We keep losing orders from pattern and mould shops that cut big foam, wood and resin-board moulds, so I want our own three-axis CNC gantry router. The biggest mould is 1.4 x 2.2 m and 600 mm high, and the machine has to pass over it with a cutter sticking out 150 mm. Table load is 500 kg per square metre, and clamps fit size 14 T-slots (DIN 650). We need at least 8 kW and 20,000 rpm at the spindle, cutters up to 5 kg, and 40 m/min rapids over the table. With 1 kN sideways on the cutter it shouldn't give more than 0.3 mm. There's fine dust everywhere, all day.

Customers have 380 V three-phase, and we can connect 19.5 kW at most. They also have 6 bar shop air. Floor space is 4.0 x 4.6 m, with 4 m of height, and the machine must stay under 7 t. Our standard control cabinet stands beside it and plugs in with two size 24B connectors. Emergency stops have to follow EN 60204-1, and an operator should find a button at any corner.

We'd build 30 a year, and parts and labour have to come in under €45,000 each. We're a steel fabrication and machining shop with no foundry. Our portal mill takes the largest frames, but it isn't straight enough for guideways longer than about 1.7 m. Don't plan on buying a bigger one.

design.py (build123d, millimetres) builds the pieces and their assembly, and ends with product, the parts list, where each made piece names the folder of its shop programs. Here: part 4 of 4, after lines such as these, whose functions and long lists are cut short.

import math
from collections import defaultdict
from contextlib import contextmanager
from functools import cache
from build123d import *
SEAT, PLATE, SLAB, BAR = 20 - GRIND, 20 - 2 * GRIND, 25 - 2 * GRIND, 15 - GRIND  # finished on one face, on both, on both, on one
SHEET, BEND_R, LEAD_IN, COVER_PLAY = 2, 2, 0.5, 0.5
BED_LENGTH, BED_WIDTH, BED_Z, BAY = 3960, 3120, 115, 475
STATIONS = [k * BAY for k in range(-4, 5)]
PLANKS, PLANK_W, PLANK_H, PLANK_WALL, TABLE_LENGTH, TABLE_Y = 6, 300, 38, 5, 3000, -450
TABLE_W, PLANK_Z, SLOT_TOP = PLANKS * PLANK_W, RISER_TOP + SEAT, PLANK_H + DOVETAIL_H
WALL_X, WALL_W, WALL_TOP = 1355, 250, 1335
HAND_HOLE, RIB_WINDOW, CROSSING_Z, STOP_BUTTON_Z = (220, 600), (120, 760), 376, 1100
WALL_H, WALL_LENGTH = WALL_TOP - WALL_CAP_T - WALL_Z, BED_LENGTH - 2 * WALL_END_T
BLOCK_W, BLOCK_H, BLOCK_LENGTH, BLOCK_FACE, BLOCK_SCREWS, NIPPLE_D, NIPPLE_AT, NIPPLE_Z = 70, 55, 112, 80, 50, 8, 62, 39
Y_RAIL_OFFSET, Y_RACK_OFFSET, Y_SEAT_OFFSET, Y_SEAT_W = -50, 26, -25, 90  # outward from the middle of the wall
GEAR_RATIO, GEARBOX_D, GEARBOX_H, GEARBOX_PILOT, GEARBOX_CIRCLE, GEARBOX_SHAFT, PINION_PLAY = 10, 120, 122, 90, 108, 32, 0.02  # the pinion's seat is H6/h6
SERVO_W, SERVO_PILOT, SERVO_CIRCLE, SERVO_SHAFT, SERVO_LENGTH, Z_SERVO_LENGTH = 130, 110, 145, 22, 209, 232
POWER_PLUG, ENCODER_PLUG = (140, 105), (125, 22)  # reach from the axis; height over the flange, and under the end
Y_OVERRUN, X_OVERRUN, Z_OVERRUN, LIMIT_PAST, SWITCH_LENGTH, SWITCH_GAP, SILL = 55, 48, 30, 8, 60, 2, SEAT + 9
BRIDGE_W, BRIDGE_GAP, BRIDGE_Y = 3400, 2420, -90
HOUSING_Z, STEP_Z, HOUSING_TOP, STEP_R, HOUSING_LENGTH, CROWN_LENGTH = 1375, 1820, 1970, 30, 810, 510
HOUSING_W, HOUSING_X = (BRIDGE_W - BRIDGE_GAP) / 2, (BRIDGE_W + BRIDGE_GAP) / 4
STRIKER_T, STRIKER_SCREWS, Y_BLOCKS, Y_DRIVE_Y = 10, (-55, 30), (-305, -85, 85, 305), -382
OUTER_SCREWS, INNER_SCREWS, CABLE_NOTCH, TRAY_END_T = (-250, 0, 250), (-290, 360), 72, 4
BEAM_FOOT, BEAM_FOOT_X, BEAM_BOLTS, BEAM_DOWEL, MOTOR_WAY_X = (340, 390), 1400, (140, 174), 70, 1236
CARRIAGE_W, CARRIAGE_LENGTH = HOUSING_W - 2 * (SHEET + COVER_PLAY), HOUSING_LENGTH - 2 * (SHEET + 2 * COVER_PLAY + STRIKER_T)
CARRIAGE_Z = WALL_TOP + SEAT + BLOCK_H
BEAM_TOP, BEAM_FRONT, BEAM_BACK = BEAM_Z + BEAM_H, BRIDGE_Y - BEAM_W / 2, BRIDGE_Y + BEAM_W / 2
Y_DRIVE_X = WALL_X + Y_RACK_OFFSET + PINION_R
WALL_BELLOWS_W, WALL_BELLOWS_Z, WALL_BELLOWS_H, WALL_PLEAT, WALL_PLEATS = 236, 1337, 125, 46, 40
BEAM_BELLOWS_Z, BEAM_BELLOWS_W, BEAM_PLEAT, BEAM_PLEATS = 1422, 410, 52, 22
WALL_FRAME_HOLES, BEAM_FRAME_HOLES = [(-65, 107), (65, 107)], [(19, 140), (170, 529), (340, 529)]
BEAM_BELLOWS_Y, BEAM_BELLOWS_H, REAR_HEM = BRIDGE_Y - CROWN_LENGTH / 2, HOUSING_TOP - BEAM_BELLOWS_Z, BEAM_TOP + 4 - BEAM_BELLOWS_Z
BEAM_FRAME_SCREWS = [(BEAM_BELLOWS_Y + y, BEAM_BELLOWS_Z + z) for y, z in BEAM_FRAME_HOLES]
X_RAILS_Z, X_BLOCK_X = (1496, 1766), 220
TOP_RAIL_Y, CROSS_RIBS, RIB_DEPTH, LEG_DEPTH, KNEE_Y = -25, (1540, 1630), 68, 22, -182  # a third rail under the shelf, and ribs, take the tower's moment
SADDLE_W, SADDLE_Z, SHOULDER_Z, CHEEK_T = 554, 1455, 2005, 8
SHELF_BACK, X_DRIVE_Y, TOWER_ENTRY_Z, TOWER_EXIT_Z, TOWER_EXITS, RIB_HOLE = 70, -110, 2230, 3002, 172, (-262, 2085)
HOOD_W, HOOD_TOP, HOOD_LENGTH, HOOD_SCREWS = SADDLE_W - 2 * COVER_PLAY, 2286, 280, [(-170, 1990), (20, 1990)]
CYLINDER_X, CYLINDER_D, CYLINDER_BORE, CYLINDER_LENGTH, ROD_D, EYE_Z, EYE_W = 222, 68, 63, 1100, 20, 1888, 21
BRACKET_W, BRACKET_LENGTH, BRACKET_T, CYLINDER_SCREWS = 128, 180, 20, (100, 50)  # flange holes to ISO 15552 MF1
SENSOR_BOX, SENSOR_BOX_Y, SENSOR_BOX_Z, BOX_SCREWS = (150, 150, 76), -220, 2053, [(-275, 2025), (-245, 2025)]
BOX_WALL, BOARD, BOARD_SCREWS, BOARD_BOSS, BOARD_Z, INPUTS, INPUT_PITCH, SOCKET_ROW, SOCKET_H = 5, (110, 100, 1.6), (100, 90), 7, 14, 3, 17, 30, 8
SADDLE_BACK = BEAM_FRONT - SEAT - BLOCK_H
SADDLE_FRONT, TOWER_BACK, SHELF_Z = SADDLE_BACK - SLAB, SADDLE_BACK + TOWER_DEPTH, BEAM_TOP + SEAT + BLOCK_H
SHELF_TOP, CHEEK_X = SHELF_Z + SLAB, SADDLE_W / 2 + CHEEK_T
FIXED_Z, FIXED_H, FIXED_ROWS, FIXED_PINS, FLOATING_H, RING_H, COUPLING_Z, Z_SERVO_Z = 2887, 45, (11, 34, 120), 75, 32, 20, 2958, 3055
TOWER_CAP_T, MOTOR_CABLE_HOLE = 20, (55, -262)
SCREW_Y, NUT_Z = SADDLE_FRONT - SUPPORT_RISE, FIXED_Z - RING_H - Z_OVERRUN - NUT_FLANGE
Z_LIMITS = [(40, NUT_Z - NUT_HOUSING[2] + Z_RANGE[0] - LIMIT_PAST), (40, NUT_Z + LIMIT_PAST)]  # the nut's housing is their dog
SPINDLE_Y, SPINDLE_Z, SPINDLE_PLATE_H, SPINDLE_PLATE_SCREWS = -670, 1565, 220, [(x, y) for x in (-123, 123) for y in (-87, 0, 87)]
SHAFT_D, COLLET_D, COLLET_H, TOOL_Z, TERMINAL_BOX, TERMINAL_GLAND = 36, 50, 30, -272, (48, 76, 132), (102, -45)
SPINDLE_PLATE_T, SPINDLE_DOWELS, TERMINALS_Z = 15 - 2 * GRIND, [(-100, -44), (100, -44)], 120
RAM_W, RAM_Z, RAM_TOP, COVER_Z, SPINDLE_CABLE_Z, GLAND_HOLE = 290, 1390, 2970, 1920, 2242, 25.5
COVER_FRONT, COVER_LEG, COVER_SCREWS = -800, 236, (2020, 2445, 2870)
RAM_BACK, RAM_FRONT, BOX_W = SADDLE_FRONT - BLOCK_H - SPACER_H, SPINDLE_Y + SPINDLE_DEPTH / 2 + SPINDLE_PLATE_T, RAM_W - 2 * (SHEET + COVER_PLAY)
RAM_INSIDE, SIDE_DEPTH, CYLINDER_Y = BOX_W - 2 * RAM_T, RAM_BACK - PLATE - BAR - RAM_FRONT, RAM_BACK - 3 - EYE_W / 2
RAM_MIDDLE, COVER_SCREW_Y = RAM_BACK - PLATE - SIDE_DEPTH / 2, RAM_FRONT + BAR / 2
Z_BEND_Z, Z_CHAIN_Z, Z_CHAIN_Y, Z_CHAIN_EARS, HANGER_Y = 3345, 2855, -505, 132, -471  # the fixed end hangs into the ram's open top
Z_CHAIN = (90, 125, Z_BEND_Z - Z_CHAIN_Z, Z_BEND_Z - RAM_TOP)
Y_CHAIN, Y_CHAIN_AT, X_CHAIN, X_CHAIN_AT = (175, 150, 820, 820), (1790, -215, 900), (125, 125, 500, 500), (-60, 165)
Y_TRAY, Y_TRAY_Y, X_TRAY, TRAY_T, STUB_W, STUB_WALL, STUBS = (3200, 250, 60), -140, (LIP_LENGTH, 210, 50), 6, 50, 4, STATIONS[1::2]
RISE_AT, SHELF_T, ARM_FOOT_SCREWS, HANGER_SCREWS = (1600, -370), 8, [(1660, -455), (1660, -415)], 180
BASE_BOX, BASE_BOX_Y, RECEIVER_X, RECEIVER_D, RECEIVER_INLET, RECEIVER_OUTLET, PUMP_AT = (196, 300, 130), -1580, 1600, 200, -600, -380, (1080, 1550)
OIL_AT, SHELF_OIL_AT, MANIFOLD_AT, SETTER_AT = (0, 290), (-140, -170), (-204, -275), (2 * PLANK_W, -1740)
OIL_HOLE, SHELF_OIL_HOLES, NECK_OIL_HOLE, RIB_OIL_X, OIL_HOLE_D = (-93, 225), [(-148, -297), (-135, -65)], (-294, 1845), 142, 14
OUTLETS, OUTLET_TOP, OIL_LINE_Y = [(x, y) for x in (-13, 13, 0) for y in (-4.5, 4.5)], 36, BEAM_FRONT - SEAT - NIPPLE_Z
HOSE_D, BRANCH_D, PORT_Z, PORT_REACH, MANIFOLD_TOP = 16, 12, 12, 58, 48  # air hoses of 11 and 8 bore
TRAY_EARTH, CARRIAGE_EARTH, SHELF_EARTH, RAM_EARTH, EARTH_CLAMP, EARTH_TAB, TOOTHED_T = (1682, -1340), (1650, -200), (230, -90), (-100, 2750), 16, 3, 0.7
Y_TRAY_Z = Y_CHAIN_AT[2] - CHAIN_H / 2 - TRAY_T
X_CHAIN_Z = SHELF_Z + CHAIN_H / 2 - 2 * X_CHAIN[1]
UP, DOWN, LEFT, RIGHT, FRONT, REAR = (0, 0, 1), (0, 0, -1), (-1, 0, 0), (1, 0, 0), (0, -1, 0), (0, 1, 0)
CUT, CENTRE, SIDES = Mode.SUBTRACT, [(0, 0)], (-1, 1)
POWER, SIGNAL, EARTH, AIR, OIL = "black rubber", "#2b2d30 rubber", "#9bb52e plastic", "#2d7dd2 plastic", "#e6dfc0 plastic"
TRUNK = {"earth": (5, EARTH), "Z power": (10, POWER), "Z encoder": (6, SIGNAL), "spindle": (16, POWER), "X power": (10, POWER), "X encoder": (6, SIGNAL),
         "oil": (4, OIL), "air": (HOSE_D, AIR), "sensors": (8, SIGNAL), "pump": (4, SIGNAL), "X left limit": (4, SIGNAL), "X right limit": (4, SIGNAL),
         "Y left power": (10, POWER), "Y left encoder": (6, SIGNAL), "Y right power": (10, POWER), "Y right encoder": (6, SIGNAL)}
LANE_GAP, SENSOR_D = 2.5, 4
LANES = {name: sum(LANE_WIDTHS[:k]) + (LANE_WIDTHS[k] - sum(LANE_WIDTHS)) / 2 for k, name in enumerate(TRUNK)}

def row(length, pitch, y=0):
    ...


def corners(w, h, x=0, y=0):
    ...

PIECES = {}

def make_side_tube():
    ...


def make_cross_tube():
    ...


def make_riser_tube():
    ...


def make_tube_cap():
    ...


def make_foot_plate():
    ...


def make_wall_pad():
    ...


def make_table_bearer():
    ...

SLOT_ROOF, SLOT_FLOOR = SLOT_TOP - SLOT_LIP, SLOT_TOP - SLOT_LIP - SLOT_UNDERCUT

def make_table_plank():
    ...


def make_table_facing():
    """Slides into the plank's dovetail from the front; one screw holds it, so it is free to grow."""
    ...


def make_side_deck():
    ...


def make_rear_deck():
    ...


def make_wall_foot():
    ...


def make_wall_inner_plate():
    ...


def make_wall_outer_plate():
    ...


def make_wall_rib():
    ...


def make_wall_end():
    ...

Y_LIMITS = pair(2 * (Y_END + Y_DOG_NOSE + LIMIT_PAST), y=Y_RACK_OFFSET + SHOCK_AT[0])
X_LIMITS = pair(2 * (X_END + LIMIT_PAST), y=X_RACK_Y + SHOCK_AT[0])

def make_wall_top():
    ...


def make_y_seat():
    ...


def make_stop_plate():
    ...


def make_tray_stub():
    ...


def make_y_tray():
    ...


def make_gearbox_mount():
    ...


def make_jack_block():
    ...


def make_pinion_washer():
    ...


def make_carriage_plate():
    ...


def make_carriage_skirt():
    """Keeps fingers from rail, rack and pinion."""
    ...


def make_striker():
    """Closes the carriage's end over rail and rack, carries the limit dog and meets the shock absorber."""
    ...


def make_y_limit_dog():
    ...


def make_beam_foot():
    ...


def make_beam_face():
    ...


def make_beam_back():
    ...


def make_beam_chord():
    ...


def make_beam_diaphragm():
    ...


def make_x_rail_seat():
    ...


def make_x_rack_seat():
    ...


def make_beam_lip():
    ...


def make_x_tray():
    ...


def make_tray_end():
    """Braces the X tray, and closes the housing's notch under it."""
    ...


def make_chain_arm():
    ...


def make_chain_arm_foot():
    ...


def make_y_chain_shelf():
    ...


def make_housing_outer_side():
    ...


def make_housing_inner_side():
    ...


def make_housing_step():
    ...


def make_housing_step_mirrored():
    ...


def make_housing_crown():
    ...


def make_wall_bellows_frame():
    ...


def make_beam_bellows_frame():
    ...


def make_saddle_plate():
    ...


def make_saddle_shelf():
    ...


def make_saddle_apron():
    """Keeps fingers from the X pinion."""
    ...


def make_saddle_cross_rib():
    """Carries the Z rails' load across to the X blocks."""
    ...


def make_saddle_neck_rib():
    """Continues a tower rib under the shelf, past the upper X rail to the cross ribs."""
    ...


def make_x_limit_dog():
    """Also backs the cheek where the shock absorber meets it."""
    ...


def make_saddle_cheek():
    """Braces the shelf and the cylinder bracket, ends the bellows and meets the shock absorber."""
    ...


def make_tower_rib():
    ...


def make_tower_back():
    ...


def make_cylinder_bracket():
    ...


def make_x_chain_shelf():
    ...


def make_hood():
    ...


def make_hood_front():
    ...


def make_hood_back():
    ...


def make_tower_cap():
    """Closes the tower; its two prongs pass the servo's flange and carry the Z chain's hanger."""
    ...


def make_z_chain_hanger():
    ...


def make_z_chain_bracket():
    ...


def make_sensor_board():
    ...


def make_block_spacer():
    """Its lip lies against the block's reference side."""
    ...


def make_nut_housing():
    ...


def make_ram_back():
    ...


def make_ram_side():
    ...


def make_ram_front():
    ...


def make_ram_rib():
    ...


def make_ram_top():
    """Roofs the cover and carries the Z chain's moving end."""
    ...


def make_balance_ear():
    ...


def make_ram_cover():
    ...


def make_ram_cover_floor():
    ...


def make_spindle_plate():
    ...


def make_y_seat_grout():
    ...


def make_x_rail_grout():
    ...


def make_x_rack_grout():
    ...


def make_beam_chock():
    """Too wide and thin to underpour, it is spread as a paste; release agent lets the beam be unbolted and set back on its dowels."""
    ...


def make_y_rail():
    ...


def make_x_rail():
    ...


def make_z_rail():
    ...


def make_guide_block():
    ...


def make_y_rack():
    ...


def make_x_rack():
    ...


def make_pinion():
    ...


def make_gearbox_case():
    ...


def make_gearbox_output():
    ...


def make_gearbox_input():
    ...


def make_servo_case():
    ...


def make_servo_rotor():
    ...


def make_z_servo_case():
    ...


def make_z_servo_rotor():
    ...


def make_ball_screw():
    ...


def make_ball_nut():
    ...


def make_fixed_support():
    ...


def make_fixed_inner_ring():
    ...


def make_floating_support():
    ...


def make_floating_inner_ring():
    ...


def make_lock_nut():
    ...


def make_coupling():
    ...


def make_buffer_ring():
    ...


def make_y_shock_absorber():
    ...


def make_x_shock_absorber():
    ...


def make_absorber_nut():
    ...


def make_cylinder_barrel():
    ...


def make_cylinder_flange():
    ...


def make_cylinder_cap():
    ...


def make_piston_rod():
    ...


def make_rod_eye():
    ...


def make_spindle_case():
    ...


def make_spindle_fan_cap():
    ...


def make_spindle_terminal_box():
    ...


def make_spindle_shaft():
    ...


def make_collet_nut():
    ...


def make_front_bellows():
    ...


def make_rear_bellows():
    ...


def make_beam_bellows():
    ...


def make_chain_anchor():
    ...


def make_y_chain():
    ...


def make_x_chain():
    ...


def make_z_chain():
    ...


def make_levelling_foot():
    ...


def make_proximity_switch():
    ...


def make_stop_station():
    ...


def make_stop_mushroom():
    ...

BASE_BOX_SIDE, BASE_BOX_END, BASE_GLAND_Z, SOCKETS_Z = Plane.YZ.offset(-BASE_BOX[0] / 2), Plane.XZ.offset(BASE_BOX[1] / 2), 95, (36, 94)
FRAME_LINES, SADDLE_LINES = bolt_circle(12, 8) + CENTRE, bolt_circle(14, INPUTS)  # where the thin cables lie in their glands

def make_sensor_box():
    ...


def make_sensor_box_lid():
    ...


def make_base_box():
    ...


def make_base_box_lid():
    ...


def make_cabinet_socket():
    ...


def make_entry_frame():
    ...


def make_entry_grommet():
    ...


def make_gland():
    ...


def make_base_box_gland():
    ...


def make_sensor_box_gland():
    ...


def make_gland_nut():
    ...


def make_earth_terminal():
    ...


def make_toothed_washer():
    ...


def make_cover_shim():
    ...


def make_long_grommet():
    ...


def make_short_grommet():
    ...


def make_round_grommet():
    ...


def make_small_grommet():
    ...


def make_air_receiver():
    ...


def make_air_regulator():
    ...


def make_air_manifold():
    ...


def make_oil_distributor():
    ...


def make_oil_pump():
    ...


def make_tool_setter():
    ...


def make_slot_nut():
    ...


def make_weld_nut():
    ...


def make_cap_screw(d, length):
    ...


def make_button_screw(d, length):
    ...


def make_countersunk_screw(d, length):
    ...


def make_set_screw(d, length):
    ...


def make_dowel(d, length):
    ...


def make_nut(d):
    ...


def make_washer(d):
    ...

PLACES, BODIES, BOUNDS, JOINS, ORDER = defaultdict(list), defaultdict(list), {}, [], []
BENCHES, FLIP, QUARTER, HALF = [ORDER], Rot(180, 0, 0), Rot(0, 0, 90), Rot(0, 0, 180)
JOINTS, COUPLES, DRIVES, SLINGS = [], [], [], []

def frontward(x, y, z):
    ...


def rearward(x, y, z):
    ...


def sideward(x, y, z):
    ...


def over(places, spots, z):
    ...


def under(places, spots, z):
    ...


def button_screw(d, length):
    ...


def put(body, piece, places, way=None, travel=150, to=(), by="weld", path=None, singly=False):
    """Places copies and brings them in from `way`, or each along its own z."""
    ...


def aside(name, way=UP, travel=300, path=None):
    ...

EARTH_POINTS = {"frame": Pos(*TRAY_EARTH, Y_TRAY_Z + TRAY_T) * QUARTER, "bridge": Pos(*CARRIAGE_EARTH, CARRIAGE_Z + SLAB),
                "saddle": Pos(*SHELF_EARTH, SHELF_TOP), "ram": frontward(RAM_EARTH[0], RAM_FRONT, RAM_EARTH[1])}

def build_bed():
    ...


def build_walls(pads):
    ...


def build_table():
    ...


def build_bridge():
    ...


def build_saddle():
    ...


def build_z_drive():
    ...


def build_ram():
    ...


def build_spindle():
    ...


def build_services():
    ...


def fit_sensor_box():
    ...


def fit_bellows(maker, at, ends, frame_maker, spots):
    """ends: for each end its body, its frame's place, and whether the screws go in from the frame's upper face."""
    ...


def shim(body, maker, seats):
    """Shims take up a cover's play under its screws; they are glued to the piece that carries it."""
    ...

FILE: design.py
def build_covers():
    middle, spots = [sideward(0, 0, 0)], [(COVER_SCREW_Y, z) for z in COVER_SCREWS]
    shim("ram", make_ram_front, over(middle, spots, BOX_W / 2) + under(middle, spots, -BOX_W / 2))
    shim("saddle", make_saddle_cheek, under(middle, HOOD_SCREWS, SADDLE_W / 2) + over(middle, HOOD_SCREWS, -SADDLE_W / 2))
    with aside("ram cover", FRONT):
        cover = put("ram", make_ram_cover, [rearward(0, COVER_FRONT, (COVER_Z + RAM_TOP) / 2)])
        put("ram", make_ram_cover_floor, [Pos(0, COVER_FRONT, COVER_Z)], DOWN, to=cover)
        put("ram", make_gland, [frontward(0, COVER_FRONT, SPINDLE_CABLE_Z)])
        put("ram", make_gland_nut, [rearward(0, COVER_FRONT + SHEET, SPINDLE_CABLE_Z)], travel=250)
    put("ram", button_screw(5, 8), over(middle, spots, RAM_W / 2) + under(middle, spots, -RAM_W / 2))
    with aside("hood", travel=1500):
        hood = put("saddle", make_hood, [Pos(0, TOWER_BACK + 1 + HOOD_LENGTH / 2, HOOD_TOP) * Rot(0, 180, 0)])
        put("saddle", make_weld_nut, under(middle, HOOD_SCREWS, HOOD_W / 2 - SHEET) + over(middle, HOOD_SCREWS, SHEET - HOOD_W / 2), to=hood)
        put("saddle", make_hood_front, [frontward(0, TOWER_BACK + 1 + SHEET, SHELF_TOP)], to=hood)
        put("saddle", make_hood_back, [frontward(0, TOWER_BACK + 1 + HOOD_LENGTH, SHELF_TOP)], REAR, to=hood)
    put("saddle", button_screw(5, 16), over(middle, HOOD_SCREWS, CHEEK_X) + under(middle, HOOD_SCREWS, -CHEEK_X))
    for s, hand, half in zip(SIDES, ("left", "right"), (Pos(0, BRIDGE_Y, 0) * HALF, Pos(0, BRIDGE_Y, 0))):
        edge, outside, inside = [half * sideward(HOUSING_X, 0, CARRIAGE_Z + SLAB / 2)], [(y, 0) for y in OUTER_SCREWS], [(s * y, 0) for y in INNER_SCREWS]
        shim("bridge", make_carriage_plate, over(edge, outside, CARRIAGE_W / 2) + under(edge, inside, -CARRIAGE_W / 2))
        with aside(f"{hand} housing", travel=700):
            crown = put("bridge", make_housing_crown, [half * Pos(HOUSING_X, 0, HOUSING_TOP) * QUARTER * FLIP])
            steps = put("bridge", make_housing_step, [half * frontward(HOUSING_X, HOUSING_LENGTH / 2, HOUSING_Z)], (0, s, 0), to=crown)
            steps += put("bridge", make_housing_step_mirrored, [half * rearward(HOUSING_X, -HOUSING_LENGTH / 2, HOUSING_Z)], (0, -s, 0), to=crown)
            put("bridge", make_housing_outer_side, [sideward((s * (BRIDGE_W - SHEET) - SHEET) / 2, BRIDGE_Y, HOUSING_Z)], (s, 0, 0), to=crown + steps)
            inner = put("bridge", make_housing_inner_side, [sideward((s * (BRIDGE_GAP + SHEET) - SHEET) / 2, BRIDGE_Y, HOUSING_Z)], (-s, 0, 0), to=crown + steps)
            ends, reach = [frontward(s * WALL_X, BRIDGE_Y, WALL_BELLOWS_Z)], HOUSING_LENGTH / 2 - SHEET
            nuts = under(ends, WALL_FRAME_HOLES, reach) + over(ends, WALL_FRAME_HOLES, -reach) + (over if s > 0 else under)(middle, BEAM_FRAME_SCREWS, s * (BRIDGE_GAP / 2 + SHEET))
            put("bridge", make_weld_nut, nuts, DOWN, 600, to=steps + inner)
        put("bridge", button_screw(6, 12), over(edge, outside, HOUSING_W / 2))
        put("bridge", button_screw(6, 12), under(edge, inside, -HOUSING_W / 2), path=[(-s * 40, 0, 0), (0, 0, -300)])
        for e, maker in zip(SIDES, (make_front_bellows, make_rear_bellows)):
            far, near = e * WALL_LENGTH / 2, BRIDGE_Y + e * HOUSING_LENGTH / 2
            far_frame, near_frame, start = (frontward(s * WALL_X, y, WALL_BELLOWS_Z) for y in (far + SHEET * (e < 0), near + SHEET * (e > 0), max(far, near) - SHEET))
            fit_bellows(maker, start, [("frame", far_frame, e > 0), ("bridge", near_frame, e < 0)], make_wall_bellows_frame, WALL_FRAME_HOLES)
        far, near = s * BRIDGE_GAP / 2, s * CHEEK_X
        far_frame, near_frame, start = (sideward(x, BEAM_BELLOWS_Y, BEAM_BELLOWS_Z) for x in (far - SHEET * (s > 0), near - SHEET * (s < 0), min(far, near) + SHEET))
        fit_bellows(make_beam_bellows, start, [("bridge", far_frame, s < 0), ("saddle", near_frame, s > 0)], make_beam_bellows_frame, BEAM_FRAME_HOLES)


def build_machine():
    build_walls(build_bed())
    build_table()
    build_bridge()
    build_saddle()
    build_z_drive()
    build_ram()
    build_spindle()
    build_services()
    build_covers()
    fit_sensor_box()


# ---- Cables and hoses

X_CHAIN_LANE, CROSS_Z, SHELF_LANE_X, SHELF_LANE_Z = -22, 1545, 133, 1950
Z_LANES = {"spindle": (-22, 1), "earth": (-38, -1)}  # place in the chain, and the side on which it leaves the tower
LIMIT_TAIL = SILL - SWITCH_GAP - SWITCH_LENGTH
CABLES = []


def via(body, *points, radius=None):
    return [(body, Vector(p), radius) for p in points]


def beside(route, across, offset):
    """The route of a neighbour that lies `offset` to the side in a flat bundle."""
    ways = [(b[1] - a[1]).normalized() for a, b in zip(route, route[1:])]
    side, moved = Vector(across), []
    for (body, point, radius), before, after in zip(route, ways[:1] + ways, ways + ways[-1:]):
        mitre = side - before * (side.dot(after) / (1 + before.dot(after)))
        moved.append((body, point + mitre * offset, radius))
        side = mitre - after * mitre.dot(after)
    return moved


def lay(d, finish, route):
    """Adds a cable along the route, its corners bent to 3.2 diameters."""
    ways = [(b[1] - a[1]).normalized() for a, b in zip(route, route[1:])]
    through = [(*route[0][:2], ways[0])]
    for (body, point, radius), before, after in zip(route[1:], ways, ways[1:] + ways[-1:]):
        reach = (radius or 3.2 * d) * math.tan(math.radians(before.get_angle(after)) / 2)
        for spot, way in ((point - before * reach, before), (point + after * reach, after)):
            if (spot - through[-1][1]).dot(way) > 0.5:
                through.append((body, spot, way))
    CABLES.append({"d": d, "finish": finish, "through": [[body, [round(v, 2) for v in spot], [round(v, 4) for v in way]] for body, spot, way in through]})


def z_chain_route(name):
    """From inside the tower, down beside the hanger, round into the chain and over it into the ram's cover."""
    (x, side), r = Z_LANES[name], Z_CHAIN[1]
    wide, y, low, top = side * TOWER_EXITS / 2, SADDLE_BACK + 55, Z_CHAIN_Z - 70, Z_BEND_Z + r
    return (via("saddle", (wide, y, 2600), (wide, y, TOWER_EXIT_Z), (wide, Z_CHAIN_Y, TOWER_EXIT_Z), (wide, Z_CHAIN_Y, low), (x, Z_CHAIN_Y, low))
            + via("saddle", (x, Z_CHAIN_Y, top), (x, Z_CHAIN_Y - 2 * r, top), radius=r) + via("ram", (x, Z_CHAIN_Y - 2 * r, RAM_TOP - 120)))


def earthed(body, side):
    """Into one of the two clamps of a body's earth terminal."""
    return via(body, *((EARTH_POINTS[body] * Pos(EARTH_CLAMP, 3 * side, EARTH_CLAMP + up)).position for up in (40, 0)))


def lay_trunk():
    (x, y, z), (rise_x, rise_y), x_chain_y = Y_CHAIN_AT, RISE_AT, X_CHAIN_AT[1] + X_CHAIN_LANE
    y_far, y_upper, x_far, x_upper = y + Y_CHAIN[2] + Y_CHAIN[1], z + 2 * Y_CHAIN[1], X_CHAIN_AT[0] - X_CHAIN[2] - X_CHAIN[1], X_CHAIN_Z + 2 * X_CHAIN[1]
    middle = (via("frame", (x, BASE_BOX_Y + 25, z)) + via("bridge", (x, y_far, z), (x, y_far, y_upper), radius=Y_CHAIN[1])
              + via("bridge", (x, rise_y, y_upper), (rise_x, rise_y, y_upper), (rise_x, rise_y, CROSS_Z), (rise_x, x_chain_y, CROSS_Z), (rise_x, x_chain_y, X_CHAIN_Z))
              + via("saddle", (x_far, x_chain_y, X_CHAIN_Z), (x_far, x_chain_y, x_upper), radius=X_CHAIN[1])
              + via("saddle", (X_CHAIN_AT[0] + 20, x_chain_y, x_upper), (40, x_chain_y, SHELF_LANE_Z), (SHELF_LANE_X, x_chain_y, SHELF_LANE_Z), (SHELF_LANE_X, 0, SHELF_LANE_Z)))
    behind = BEAM_BACK + 6
    for name, (d, finish) in TRUNK.items():
        lane = beside(middle, RIGHT, LANES[name])[:-1]
        to_housing, high, across = lane[:6], lane[5][1].Z, lane[-1][1].X
        s, power = -1 if "left" in name else 1, "power" in name
        length = Z_SERVO_LENGTH if name[0] == "Z" else SERVO_LENGTH
        reach, plug = POWER_PLUG if power else (ENCODER_PLUG[0], length - ENCODER_PLUG[1])
        climb, peel = TOWER_BACK + 20, 170 - across
        to_tower = lane + via("saddle", (across, climb, SHELF_LANE_Z), (across, climb, SHELF_LANE_Z + 75), (across - 150, climb, TOWER_ENTRY_Z - 75),
                              (across - 150, climb, TOWER_ENTRY_Z), (across - 150, SADDLE_BACK + 15, TOWER_ENTRY_Z))

        def leftward(left):
            return lane + via("saddle", (across, peel, SHELF_LANE_Z), (left, peel, SHELF_LANE_Z))

        if name == "earth":
            line, (_, stud) = lane[0][1].X, TRAY_EARTH
            lay(d, finish, lane[:1] + via("frame", (line, stud - 55, z)) + earthed("frame", -1))
            lay(d, finish, earthed("frame", 1)[::-1] + via("frame", (line, stud + 120, z)) + to_housing[1:] + earthed("bridge", -1))
            lay(d, finish, earthed("bridge", 1)[::-1] + lane[6:] + via("saddle", (across, 0, SHELF_LANE_Z)) + earthed("saddle", -1))
            route = earthed("saddle", 1)[::-1] + to_tower[-4:] + z_chain_route(name) + earthed("ram", 0)
        elif name[0] == "Y":
            up = CARRIAGE_Z + GEARBOX_H + plug
            route = to_housing + via("bridge", (rise_x, BRIDGE_Y, high), (s * MOTOR_WAY_X, BRIDGE_Y, high), (s * MOTOR_WAY_X, Y_DRIVE_Y, up), (s * (Y_DRIVE_X - reach), Y_DRIVE_Y, up))
        elif "limit" in name:
            switch = X_LIMITS[s > 0]
            route = to_housing + via("bridge", (rise_x, switch[1], high), (*switch, high), (*switch, BEAM_TOP + LIMIT_TAIL))
        elif name == "pump":
            route = to_housing + via("bridge", (rise_x, behind, high), (X_TRAY[0] / 2 + 40, behind, PUMP_AT[1] + 58), (PUMP_AT[0] + 55, behind, PUMP_AT[1] + 58))
        elif name == "oil":
            port, line = PUMP_AT[1] - 35, lane[7][1].Y
            route = (via("bridge", (PUMP_AT[0] + 62, behind, port), (1300, behind, port), (1300, line, X_CHAIN_Z - 40), (1300, line, X_CHAIN_Z)) + leftward(-192)[8:]
                     + via("saddle", (-192, SHELF_OIL_AT[1], SHELF_LANE_Z), (SHELF_OIL_AT[0] - 21, SHELF_OIL_AT[1], SHELF_LANE_Z)))
        elif name == "air":
            outlet, entry, up, line = 2 * BAY + RECEIVER_OUTLET, BASE_BOX_Y + BASE_BOX[1] / 2 + 40, Y_TRAY_Z + TRAY_T + BASE_GLAND_Z, lane[0][1].X
            route = (via("frame", (RECEIVER_X, outlet, Y_TRAY_Z - STUB_W), (RECEIVER_X, outlet, up), (RECEIVER_X, entry, up), (line, entry, up), (line, entry + 200, z))
                     + leftward(MANIFOLD_AT[0])[1:] + via("saddle", (MANIFOLD_AT[0], MANIFOLD_AT[1] + 15, SHELF_LANE_Z)))
        elif name == "sensors":
            route = leftward(-222) + via("saddle", (-222, -235, SHELF_LANE_Z), (-222, *RIB_HOLE)) + board_route(0, 0, 0, SOCKET_ROW)
        elif name[0] == "X":
            up, left = SHELF_Z + GEARBOX_H + plug, -175 if power else -185
            route = leftward(left) + via("saddle", (left, X_DRIVE_Y, SHELF_LANE_Z), (left, X_DRIVE_Y, up), (-reach, X_DRIVE_Y, up))
        elif name[0] == "Z":
            up, (hole_x, hole_y), out = Z_SERVO_Z + plug, MOTOR_CABLE_HOLE, reach + 5 * d
            hole_x += 7 if power else -7
            route = to_tower + via("saddle", (hole_x, hole_y, 2500), (hole_x, hole_y, Z_SERVO_Z + 30), (out, SCREW_Y + 50, up - 60), (out, SCREW_Y, up), (reach, SCREW_Y, up))
        else:
            gland_x, gland_y = TERMINAL_GLAND[0], SPINDLE_Y + TERMINAL_GLAND[1]
            route = (to_tower + z_chain_route(name) + via("ram", (0, COVER_FRONT + 75, SPINDLE_CABLE_Z), (0, COVER_FRONT - 85, SPINDLE_CABLE_Z))
                     + via("ram", (18, COVER_FRONT - 95, 2150), (114, COVER_FRONT - 70, 2010), radius=130)
                     + via("ram", (gland_x + 4, COVER_FRONT - 20, COVER_Z - 30), (gland_x, gland_y, COVER_Z - 75), (gland_x, gland_y, SPINDLE_Z + TERMINALS_Z)))
        lay(d, finish, route)


def board_route(y, z, terminal_x, terminal_z):
    """Through the sensor box's gland to a terminal on its board."""
    x, line = -CHEEK_X - SENSOR_BOX[0] / 2 + terminal_x, RIB_HOLE[0] + y
    return via("saddle", (-CHEEK_X - 22, line, RIB_HOLE[1] + z), (x, line - 14, SENSOR_BOX_Z + terminal_z), (x, SENSOR_BOX_Y - BOARD_Z - BOARD[2] - SOCKET_H, SENSOR_BOX_Z + terminal_z))


def lay_saddle_lines():
    (hole_y, hole_z), (x, y) = RIB_HOLE, MANIFOLD_AT
    ends = [via("saddle", (at, hole_y + 6, hole_z), (at, hole_y + 6, z), (at, SADDLE_FRONT - 8 + SWITCH_LENGTH, z)) for at, z in Z_LIMITS]
    ends.append(via("saddle", (-160, hole_y, hole_z), (-160, y, SHELF_LANE_Z), (x + 22, y, SHELF_LANE_Z)))
    for end, (u, v), (terminal, _) in zip(ends, SADDLE_LINES, row(INPUTS * INPUT_PITCH, INPUT_PITCH)):
        lay(SENSOR_D, SIGNAL, board_route(u, v, terminal, -SOCKET_ROW)[::-1] + via("saddle", (-CHEEK_X + 40, hole_y + u, hole_z + v)) + end)
    port, top, fitting = SHOULDER_Z + BRACKET_T + PORT_Z, SHELF_TOP + MANIFOLD_TOP, CYLINDER_Y + PORT_REACH - 18
    lay(BRANCH_D, AIR, via("saddle", (x - 11, y, top), (x - 11, y, port), (-CYLINDER_X, SADDLE_FRONT - 20, port), (-CYLINDER_X, fitting, port)))
    lay(BRANCH_D, AIR, via("saddle", (x + 11, y, top), (x + 11, y, hole_z), (CYLINDER_X, y, hole_z), (CYLINDER_X, SADDLE_FRONT - 20, port), (CYLINDER_X, fitting, port)))


def branch_oil(body, distributor, outlets, hole, z, ends):
    """From each outlet of a distributor down a hole in its plate; an end is the height to which its line drops, and the points that follow."""
    for k, ((x, y), way, (drop, *end)) in enumerate(zip(outlets, corners(5, 5, *hole), ends)):
        outlet, top = (distributor[0] + x, distributor[1] + y), z + OUTLET_TOP + 15 + 5 * k
        lay(4, OIL, via(body, (*outlet, z + OUTLET_TOP), (*outlet, top), (*way, top), (*way, drop), *end))


def lay_oil_lines():
    plate, feed, low = CARRIAGE_Z + SLAB, PUMP_AT[1] - 50, WALL_TOP + SEAT + NIPPLE_Z
    rail, fittings = WALL_X + Y_RAIL_OFFSET, [BRIDGE_Y + y - math.copysign(NIPPLE_AT, y) for y in Y_BLOCKS]
    for s in SIDES:
        x, y = s * (HOUSING_X + OIL_AT[0]), BRIDGE_Y + OIL_AT[1]
        lay(4, OIL, via("bridge", (PUMP_AT[0] + s * 62, BEAM_BACK + 6, feed), (x + s * 60, BEAM_BACK + 6, feed), (x + s * 60, y, plate + 16), (x + s * 21, y, plate + 16)))
        lanes = [rail + BLOCK_W / 2 + away for away in (18, 13, 8, -5)]
        ends = [[low, (s * lane, at, low), (s * (rail + NIPPLE_D / 2), at, low)] for lane, at in zip(lanes, fittings)]
        branch_oil("bridge", (x, y), OUTLETS[:4], (s * (HOUSING_X + OIL_HOLE[0]), BRIDGE_Y + OIL_HOLE[1]), plate, ends)
    ends, nipple, (lower, upper), (cross_y, cross_z) = [], X_BLOCK_X - NIPPLE_AT, X_RAILS_Z, NECK_OIL_HOLE
    for s in SIDES:
        above, below = ([(nipple, cross_y, cross_z + 3)], [(RIB_OIL_X, cross_y, cross_z - 3)]) if s > 0 else ([], [])
        ends.append([cross_z + 3, *above, (s * nipple, OIL_LINE_Y, upper + 30), (s * nipple, OIL_LINE_Y, upper + NIPPLE_D / 2)])
        ends.append([cross_z - 3, *below, *((s * RIB_OIL_X, OIL_LINE_Y, z) for z in (upper + 30, lower + 35)), *((s * nipple, OIL_LINE_Y, lower + up) for up in (15, NIPPLE_D / 2))])
    branch_oil("saddle", SHELF_OIL_AT, OUTLETS[:4], SHELF_OIL_HOLES[0], SHELF_TOP, ends)
    high = BEAM_TOP + SEAT + NIPPLE_Z
    ends = [[high, (SHELF_OIL_HOLES[1][0] + 3 * s, TOP_RAIL_Y, high), (s * (nipple - 6), TOP_RAIL_Y, high)] for s in SIDES]
    branch_oil("saddle", SHELF_OIL_AT, OUTLETS[4:], SHELF_OIL_HOLES[1], SHELF_TOP, ends)


def lay_frame_lines():
    box_x, z, window = Y_CHAIN_AT[0] - BASE_BOX[0] / 2, Y_TRAY_Z + TRAY_T + BASE_GLAND_Z, -3.5 * BAY
    floor, strip = z - BASE_GLAND_Z, Y_CHAIN_AT[0] + 60
    lay(*TRUNK["earth"], via("frame", (strip, BASE_BOX_Y, floor + 50), (strip, BASE_BOX_Y, z), (strip, BASE_BOX_Y + 100, z), (strip, BASE_BOX_Y + 100, floor + BASE_BOX[2])))  # the lid's earth strap
    jobs = [(s, e, kind) for s in SIDES for e in SIDES for kind in ("limit", "stop")] + [(0, -1, "setter")]
    for k, ((s, e, kind), (u, v)) in enumerate(zip(jobs, FRAME_LINES)):
        lane, high, crossing = WALL_X + 5 * (k - 4), z + v, 6 * (k - 4) - BAY / 2
        route = via("frame", (box_x + 40 + 6 * k, BASE_BOX_Y + u, floor + 50), (box_x + 40 + 6 * k, BASE_BOX_Y + u, high),
                    (box_x - 120 - u, BASE_BOX_Y + u, high), (box_x - 120 - u, window + u, high), (lane, window + u, high))
        if s < 1:
            route += via("frame", (lane, crossing, high), (lane, crossing, CROSSING_Z))
        if s < 0:
            route += via("frame", (-lane, crossing, CROSSING_Z), (-lane, crossing, high))
        if kind == "limit":
            y, x = Y_LIMITS[e > 0]
            route += via("frame", (s * (WALL_X - 40), y, high), (s * (WALL_X + x), y, WALL_TOP - 120), (s * (WALL_X + x), y, WALL_TOP + LIMIT_TAIL))
        elif kind == "stop":
            route += via("frame", (s * WALL_X, e * STATIONS[-1], STOP_BUTTON_Z), (s * WALL_X, e * BED_LENGTH / 2, STOP_BUTTON_Z))
        else:
            (x, y), edge, front, slot, top = SETTER_AT, WALL_X - WALL_W / 2 - 16, 8 - BED_LENGTH / 2, PLANK_Z + SLOT_FLOOR + SENSOR_D, PLANK_Z + SLOT_TOP + 40
            route += via("frame", (edge, crossing, CROSSING_Z), (edge, front, CROSSING_Z), (x, front, CROSSING_Z), (x, front, slot), (x, y - 65, slot), (x, y - 65, top), (x, y - 20, top))
        lay(SENSOR_D, SIGNAL, route)


if __name__ == "__main__":
    build_machine()
    assembly = Compound(children=[
        *[at * make_side_tube() for at in PLACES["Side tube"]],  # Side tube
        *[at * make_cross_tube() for at in PLACES["Cross tube"]],  # Cross tube
        *[at * make_riser_tube() for at in PLACES["Riser tube"]],  # Riser tube
        *[at * make_tube_cap() for at in PLACES["Tube cap"]],  # Tube cap
        *[at * make_foot_plate() for at in PLACES["Foot plate"]],  # Foot plate
        *[at * make_wall_pad() for at in PLACES["Wall pad"]],  # Wall pad
        *[at * make_table_bearer() for at in PLACES["Table bearer"]],  # Table bearer
        *[at * make_table_plank() for at in PLACES["Table plank"]],  # Table plank
        *[at * make_table_facing() for at in PLACES["Table facing"]],  # Table facing
        *[at * make_side_deck() for at in PLACES["Side deck"]],  # Side deck
        *[at * make_rear_deck() for at in PLACES["Rear deck"]],  # Rear deck
        *[at * make_wall_foot() for at in PLACES["Wall foot"]],  # Wall foot
        *[at * make_wall_inner_plate() for at in PLACES["Wall inner plate"]],  # Wall inner plate
        *[at * make_wall_outer_plate() for at in PLACES["Wall outer plate"]],  # Wall outer plate
        *[at * make_wall_rib() for at in PLACES["Wall rib"]],  # Wall rib
        *[at * make_wall_end() for at in PLACES["Wall end"]],  # Wall end
        *[at * make_wall_top() for at in PLACES["Wall top"]],  # Wall top
        *[at * make_y_seat() for at in PLACES["Y seat"]],  # Y seat
        *[at * make_stop_plate() for at in PLACES["Stop plate"]],  # Stop plate
        *[at * make_tray_stub() for at in PLACES["Tray stub"]],  # Tray stub
        *[at * make_y_tray() for at in PLACES["Y tray"]],  # Y tray
        *[at * make_gearbox_mount() for at in PLACES["Gearbox mount"]],  # Gearbox mount
        *[at * make_jack_block() for at in PLACES["Jack block"]],  # Jack block
        *[at * make_pinion_washer() for at in PLACES["Pinion washer"]],  # Pinion washer
        *[at * make_carriage_plate() for at in PLACES["Carriage plate"]],  # Carriage plate
        *[at * make_carriage_skirt() for at in PLACES["Carriage skirt"]],  # Carriage skirt
        *[at * make_striker() for at in PLACES["Striker"]],  # Striker
        *[at * make_y_limit_dog() for at in PLACES["Y limit dog"]],  # Y limit dog
        *[at * make_beam_foot() for at in PLACES["Beam foot"]],  # Beam foot
        *[at * make_beam_face() for at in PLACES["Beam face"]],  # Beam face
        *[at * make_beam_back() for at in PLACES["Beam back"]],  # Beam back
        *[at * make_beam_chord() for at in PLACES["Beam chord"]],  # Beam chord
        *[at * make_beam_diaphragm() for at in PLACES["Beam diaphragm"]],  # Beam diaphragm
        *[at * make_x_rail_seat() for at in PLACES["X rail seat"]],  # X rail seat
        *[at * make_x_rack_seat() for at in PLACES["X rack seat"]],  # X rack seat
        *[at * make_beam_lip() for at in PLACES["Beam lip"]],  # Beam lip
        *[at * make_x_tray() for at in PLACES["X tray"]],  # X tray
        *[at * make_tray_end() for at in PLACES["Tray end"]],  # Tray end
        *[at * make_chain_arm() for at in PLACES["Chain arm"]],  # Chain arm
        *[at * make_chain_arm_foot() for at in PLACES["Chain arm foot"]],  # Chain arm foot
        *[at * make_y_chain_shelf() for at in PLACES["Y chain shelf"]],  # Y chain shelf
        *[at * make_housing_outer_side() for at in PLACES["Housing outer side"]],  # Housing outer side
        *[at * make_housing_inner_side() for at in PLACES["Housing inner side"]],  # Housing inner side
        *[at * make_housing_step() for at in PLACES["Housing step"]],  # Housing step
        *[at * make_housing_step_mirrored() for at in PLACES["Housing step mirrored"]],  # Housing step mirrored
        *[at * make_housing_crown() for at in PLACES["Housing crown"]],  # Housing crown
        *[at * make_wall_bellows_frame() for at in PLACES["Wall bellows frame"]],  # Wall bellows frame
        *[at * make_beam_bellows_frame() for at in PLACES["Beam bellows frame"]],  # Beam bellows frame
        *[at * make_saddle_plate() for at in PLACES["Saddle plate"]],  # Saddle plate
        *[at * make_saddle_shelf() for at in PLACES["Saddle shelf"]],  # Saddle shelf
        *[at * make_saddle_apron() for at in PLACES["Saddle apron"]],  # Saddle apron
        *[at * make_saddle_cross_rib() for at in PLACES["Saddle cross rib"]],  # Saddle cross rib
        *[at * make_saddle_neck_rib() for at in PLACES["Saddle neck rib"]],  # Saddle neck rib
        *[at * make_x_limit_dog() for at in PLACES["X limit dog"]],  # X limit dog
        *[at * make_saddle_cheek() for at in PLACES["Saddle cheek"]],  # Saddle cheek
        *[at * make_tower_rib() for at in PLACES["Tower rib"]],  # Tower rib
        *[at * make_tower_back() for at in PLACES["Tower back"]],  # Tower back
        *[at * make_cylinder_bracket() for at in PLACES["Cylinder bracket"]],  # Cylinder bracket
        *[at * make_x_chain_shelf() for at in PLACES["X chain shelf"]],  # X chain shelf
        *[at * make_hood() for at in PLACES["Hood"]],  # Hood
        *[at * make_hood_front() for at in PLACES["Hood front"]],  # Hood front
        *[at * make_hood_back() for at in PLACES["Hood back"]],  # Hood back
        *[at * make_tower_cap() for at in PLACES["Tower cap"]],  # Tower cap
        *[at * make_z_chain_hanger() for at in PLACES["Z chain hanger"]],  # Z chain hanger
        *[at * make_z_chain_bracket() for at in PLACES["Z chain bracket"]],  # Z chain bracket
        *[at * make_sensor_board() for at in PLACES["Sensor board"]],  # Sensor board
        *[at * make_block_spacer() for at in PLACES["Block spacer"]],  # Block spacer
        *[at * make_nut_housing() for at in PLACES["Nut housing"]],  # Nut housing
        *[at * make_ram_back() for at in PLACES["Ram back"]],  # Ram back
        *[at * make_ram_side() for at in PLACES["Ram side"]],  # Ram side
        *[at * make_ram_front() for at in PLACES["Ram front"]],  # Ram front
        *[at * make_ram_rib() for at in PLACES["Ram rib"]],  # Ram rib
        *[at * make_ram_top() for at in PLACES["Ram top"]],  # Ram top
        *[at * make_balance_ear() for at in PLACES["Balance ear"]],  # Balance ear
        *[at * make_ram_cover() for at in PLACES["Ram cover"]],  # Ram cover
        *[at * make_ram_cover_floor() for at in PLACES["Ram cover floor"]],  # Ram cover floor
        *[at * make_spindle_plate() for at in PLACES["Spindle plate"]],  # Spindle plate
        *[at * make_y_seat_grout() for at in PLACES["Y seat grout"]],  # Y seat grout
        *[at * make_x_rail_grout() for at in PLACES["X rail grout"]],  # X rail grout
        *[at * make_x_rack_grout() for at in PLACES["X rack grout"]],  # X rack grout
        *[at * make_beam_chock() for at in PLACES["Beam chock"]],  # Beam chock
        *[at * make_y_rail() for at in PLACES["Y rail"]],  # Y rail
        *[at * make_x_rail() for at in PLACES["X rail"]],  # X rail
        *[at * make_z_rail() for at in PLACES["Z rail"]],  # Z rail
        *[at * make_guide_block() for at in PLACES["Guide block"]],  # Guide block
        *[at * make_y_rack() for at in PLACES["Y rack"]],  # Y rack
        *[at * make_x_rack() for at in PLACES["X rack"]],  # X rack
        *[at * make_pinion() for at in PLACES["Pinion"]],  # Pinion
        *[at * make_gearbox_case() for at in PLACES["Gearbox case"]],  # Gearbox case
        *[at * make_gearbox_output() for at in PLACES["Gearbox output"]],  # Gearbox output
        *[at * make_gearbox_input() for at in PLACES["Gearbox input"]],  # Gearbox input
        *[at * make_servo_case() for at in PLACES["Servo case"]],  # Servo case
        *[at * make_servo_rotor() for at in PLACES["Servo rotor"]],  # Servo rotor
        *[at * make_z_servo_case() for at in PLACES["Z servo case"]],  # Z servo case
        *[at * make_z_servo_rotor() for at in PLACES["Z servo rotor"]],  # Z servo rotor
        *[at * make_ball_screw() for at in PLACES["Ball screw"]],  # Ball screw
        *[at * make_ball_nut() for at in PLACES["Ball nut"]],  # Ball nut
        *[at * make_fixed_support() for at in PLACES["Fixed support"]],  # Fixed support
        *[at * make_fixed_inner_ring() for at in PLACES["Fixed inner ring"]],  # Fixed inner ring
        *[at * make_floating_support() for at in PLACES["Floating support"]],  # Floating support
        *[at * make_floating_inner_ring() for at in PLACES["Floating inner ring"]],  # Floating inner ring
        *[at * make_lock_nut() for at in PLACES["Lock nut"]],  # Lock nut

        *[at * make_coupling() for at in PLACES["Coupling"]],  # Coupling
        *[at * make_buffer_ring() for at in PLACES["Buffer ring"]],  # Buffer ring
        *[at * make_y_shock_absorber() for at in PLACES["Y shock absorber"]],  # Y shock absorber
        *[at * make_x_shock_absorber() for at in PLACES["X shock absorber"]],  # X shock absorber
        *[at * make_absorber_nut() for at in PLACES["Absorber nut"]],  # Absorber nut
        *[at * make_cylinder_barrel() for at in PLACES["Cylinder barrel"]],  # Cylinder barrel
        *[at * make_cylinder_flange() for at in PLACES["Cylinder flange"]],  # Cylinder flange
        *[at * make_cylinder_cap() for at in PLACES["Cylinder cap"]],  # Cylinder cap
        *[at * make_piston_rod() for at in PLACES["Piston rod"]],  # Piston rod
        *[at * make_rod_eye() for at in PLACES["Rod eye"]],  # Rod eye
        *[at * make_spindle_case() for at in PLACES["Spindle case"]],  # Spindle case
        *[at * make_spindle_fan_cap() for at in PLACES["Spindle fan cap"]],  # Spindle fan cap
        *[at * make_spindle_terminal_box() for at in PLACES["Spindle terminal box"]],  # Spindle terminal box
        *[at * make_spindle_shaft() for at in PLACES["Spindle shaft"]],  # Spindle shaft
        *[at * make_collet_nut() for at in PLACES["Collet nut"]],  # Collet nut
        *[at * make_front_bellows() for at in PLACES["Front bellows"]],  # Front bellows
        *[at * make_rear_bellows() for at in PLACES["Rear bellows"]],  # Rear bellows
        *[at * make_beam_bellows() for at in PLACES["Beam bellows"]],  # Beam bellows
        *[at * make_chain_anchor() for at in PLACES["Chain anchor"]],  # Chain anchor
        *[at * make_y_chain() for at in PLACES["Y chain"]],  # Y chain
        *[at * make_x_chain() for at in PLACES["X chain"]],  # X chain
        *[at * make_z_chain() for at in PLACES["Z chain"]],  # Z chain
        *[at * make_levelling_foot() for at in PLACES["Levelling foot"]],  # Levelling foot
        *[at * make_proximity_switch() for at in PLACES["Proximity switch"]],  # Proximity switch
        *[at * make_stop_station() for at in PLACES["Stop station"]],  # Stop station
        *[at * make_stop_mushroom() for at in PLACES["Stop mushroom"]],  # Stop mushroom
        *[at * make_sensor_box() for at in PLACES["Sensor box"]],  # Sensor box
        *[at * make_sensor_box_lid() for at in PLACES["Sensor box lid"]],  # Sensor box lid
        *[at * make_base_box() for at in PLACES["Base box"]],  # Base box
        *[at * make_base_box_lid() for at in PLACES["Base box lid"]],  # Base box lid
        *[at * make_cabinet_socket() for at in PLACES["Cabinet socket"]],  # Cabinet socket
        *[at * make_entry_frame() for at in PLACES["Entry frame"]],  # Entry frame
        *[at * make_entry_grommet() for at in PLACES["Entry grommet"]],  # Entry grommet
        *[at * make_gland() for at in PLACES["Gland"]],  # Gland
        *[at * make_base_box_gland() for at in PLACES["Base box gland"]],  # Base box gland
        *[at * make_sensor_box_gland() for at in PLACES["Sensor box gland"]],  # Sensor box gland
        *[at * make_gland_nut() for at in PLACES["Gland nut"]],  # Gland nut
        *[at * make_earth_terminal() for at in PLACES["Earth terminal"]],  # Earth terminal
        *[at * make_toothed_washer() for at in PLACES["Toothed washer"]],  # Toothed washer
        *[at * make_cover_shim() for at in PLACES["Cover shim"]],  # Cover shim
        *[at * make_long_grommet() for at in PLACES["Long grommet"]],  # Long grommet
        *[at * make_short_grommet() for at in PLACES["Short grommet"]],  # Short grommet
        *[at * make_round_grommet() for at in PLACES["Round grommet"]],  # Round grommet
        *[at * make_small_grommet() for at in PLACES["Small grommet"]],  # Small grommet
        *[at * make_air_receiver() for at in PLACES["Air receiver"]],  # Air receiver
        *[at * make_air_regulator() for at in PLACES["Air regulator"]],  # Air regulator
        *[at * make_air_manifold() for at in PLACES["Air manifold"]],  # Air manifold
        *[at * make_oil_distributor() for at in PLACES["Oil distributor"]],  # Oil distributor
        *[at * make_oil_pump() for at in PLACES["Oil pump"]],  # Oil pump
        *[at * make_tool_setter() for at in PLACES["Tool setter"]],  # Tool setter
        *[at * make_slot_nut() for at in PLACES["Slot nut"]],  # Slot nut
        *[at * make_weld_nut() for at in PLACES["Weld nut"]],  # Weld nut
        *[at * make_cap_screw(3, 8) for at in PLACES["Cap screw M3x8"]],  # Cap screw M3x8
        *[at * make_cap_screw(4, 10) for at in PLACES["Cap screw M4x10"]],  # Cap screw M4x10
        *[at * make_cap_screw(4, 20) for at in PLACES["Cap screw M4x20"]],  # Cap screw M4x20
        *[at * make_cap_screw(5, 16) for at in PLACES["Cap screw M5x16"]],  # Cap screw M5x16
        *[at * make_cap_screw(8, 20) for at in PLACES["Cap screw M8x20"]],  # Cap screw M8x20
        *[at * make_cap_screw(8, 25) for at in PLACES["Cap screw M8x25"]],  # Cap screw M8x25
        *[at * make_cap_screw(8, 30) for at in PLACES["Cap screw M8x30"]],  # Cap screw M8x30
        *[at * make_cap_screw(8, 35) for at in PLACES["Cap screw M8x35"]],  # Cap screw M8x35
        *[at * make_cap_screw(8, 45) for at in PLACES["Cap screw M8x45"]],  # Cap screw M8x45
        *[at * make_cap_screw(10, 20) for at in PLACES["Cap screw M10x20"]],  # Cap screw M10x20
        *[at * make_cap_screw(10, 25) for at in PLACES["Cap screw M10x25"]],  # Cap screw M10x25
        *[at * make_cap_screw(10, 30) for at in PLACES["Cap screw M10x30"]],  # Cap screw M10x30
        *[at * make_cap_screw(10, 35) for at in PLACES["Cap screw M10x35"]],  # Cap screw M10x35
        *[at * make_cap_screw(10, 40) for at in PLACES["Cap screw M10x40"]],  # Cap screw M10x40
        *[at * make_cap_screw(12, 35) for at in PLACES["Cap screw M12x35"]],  # Cap screw M12x35
        *[at * make_cap_screw(12, 90) for at in PLACES["Cap screw M12x90"]],  # Cap screw M12x90
        *[at * make_cap_screw(16, 35) for at in PLACES["Cap screw M16x35"]],  # Cap screw M16x35
        *[at * make_cap_screw(16, 40) for at in PLACES["Cap screw M16x40"]],  # Cap screw M16x40
        *[at * make_button_screw(5, 8) for at in PLACES["Button screw M5x8"]],  # Button screw M5x8
        *[at * make_button_screw(5, 12) for at in PLACES["Button screw M5x12"]],  # Button screw M5x12
        *[at * make_button_screw(5, 16) for at in PLACES["Button screw M5x16"]],  # Button screw M5x16
        *[at * make_button_screw(6, 10) for at in PLACES["Button screw M6x10"]],  # Button screw M6x10
        *[at * make_button_screw(6, 12) for at in PLACES["Button screw M6x12"]],  # Button screw M6x12
        *[at * make_button_screw(8, 30) for at in PLACES["Button screw M8x30"]],  # Button screw M8x30
        *[at * make_countersunk_screw(5, 12) for at in PLACES["Countersunk screw M5x12"]],  # Countersunk screw M5x12
        *[at * make_set_screw(8, 40) for at in PLACES["Set screw M8x40"]],  # Set screw M8x40
        *[at * make_dowel(8, 20) for at in PLACES["Dowel 8x20"]],  # Dowel 8x20
        *[at * make_dowel(12, 36) for at in PLACES["Dowel 12x36"]],  # Dowel 12x36
        *[at * make_nut(8) for at in PLACES["Nut M8"]],  # Nut M8
        *[at * make_nut(12) for at in PLACES["Nut M12"]],  # Nut M12
        *[at * make_nut(16) for at in PLACES["Nut M16"]],  # Nut M16
        *[at * make_nut(24) for at in PLACES["Nut M24"]],  # Nut M24
        *[at * make_washer(10) for at in PLACES["Washer M10"]],  # Washer M10
        *[at * make_washer(16) for at in PLACES["Washer M16"]],  # Washer M16
    ])

    lay_trunk()
    lay_saddle_lines()
    lay_oil_lines()
    lay_frame_lines()
    product = {
        "name": "High-wall three-axis CNC gantry router",
        "yearly": 30,
        "pieces": PIECES,
        "bodies": BODIES,
        # Sheet covers are TIG welded; frames are MAG welded, and stress-relieved before their seats are milled and drilled
        # Screws in drives, guides and the spindle's plate are set with threadlocker, which is not listed as a join
        "joins": JOINS,
        "tolerances": {"together": [["Carriage plate", "Beam foot"]]},
        "joints": JOINTS,
        "couples": COUPLES,
        "drives": DRIVES,
        "slings": SLINGS,
        "tools": [{"on": "Collet nut-1", "at": [0, SPINDLE_Y, SPINDLE_Z + TOOL_Z], "payload_kg": 5}],
        # Supply rails, all from the free-standing cabinet through the two sockets of the base box:
        #   380 V three-phase, fused 50 A: spindle inverter (20 A) and four servo drives (6 A each, 18 A peak), each behind its own breaker; the controller caps the spindle at 9 kW and the servos at 5 kW together
        #   24 V, fused 6 A: Z brake, spindle fan, oil pump, sensor board (fused 0.5 A), limit relays and safety relay
        # Y left, Y right, X and Z servos: drives 1 to 4, "power" 4 x 1.5 mm2 and "encoder"; Z's brake pair lies in its power cable, from drive 4's brake output
        # Spindle: inverter, "spindle" 4 x 4 mm2 with pairs for fan and thermal switch
        # Z limits and air pressure switch: sensor board inputs 1 to 3, then "sensors" to the controller's inputs
        # X and Y limits: a cable each to a relay of its own, held in until a dog covers the switch
        #   the relays' contacts, in series, take the torque off drives 1 to 3 at once; a key switch bridges them while it is held
        # Tool length sensor: a cable to the controller's inputs; oil pump: relay output, "pump"
        # Four stop buttons: a cable each, both channels in series to a safety relay with timed contacts (stop category 1, EN 60204-1):
        #   at once the drives brake at peak torque (X and Y stand in 0.1 s and 45 mm) and the inverter ramps down, each into its braking resistor
        #   after 0.3 s the relay drops the Z brake, takes the drives' torque off and opens their contactors; after 6 s the inverter's
        # Loss of mains or a drive's fault: the Z brake drops, and each drive's dynamic brake shorts its motor through normally closed contacts
        # Earth: "earth" 6 mm2 from the base box to a terminal on bare metal on frame, bridge, saddle and ram; each motor also by the earth core of its cable
        # Air, 4 bar: regulator, receiver, "air", manifold, rod side of both cylinders (2.2 kN upward, the ram's weight); a Z rapid loses 0.3 bar in the hoses
        # Oil: pump, three metering distributors, the fourteen X and Y blocks; racks, Z blocks and ball nut are greased by hand
        "cables": CABLES,
        "order": ORDER,
        "show": [
            {"move": {"Y": -900, "X": -450, "Z": -420, "spindle": 720}, "seconds": 1.5},
            {"move": {"Z": -740, "spindle": 1440}, "seconds": 1},
            {"move": {"X": 450, "spindle": 2340}, "seconds": 1.3},
            {"move": {"Y": 400, "Z": -620, "spindle": 3600}, "seconds": 1.8},
            {"move": {"Y": 0, "X": 0, "Z": -200, "spindle": 4320}, "seconds": 1.4},
        ],
        "carries": [{"on": [f"Table facing-{k + 1}" for k in range(PLANKS)], "newtons": 27000}],  # 500 kg a square metre
        "spec": {"grams": 6000000, "volts": 380, "watts": 19500},
    }
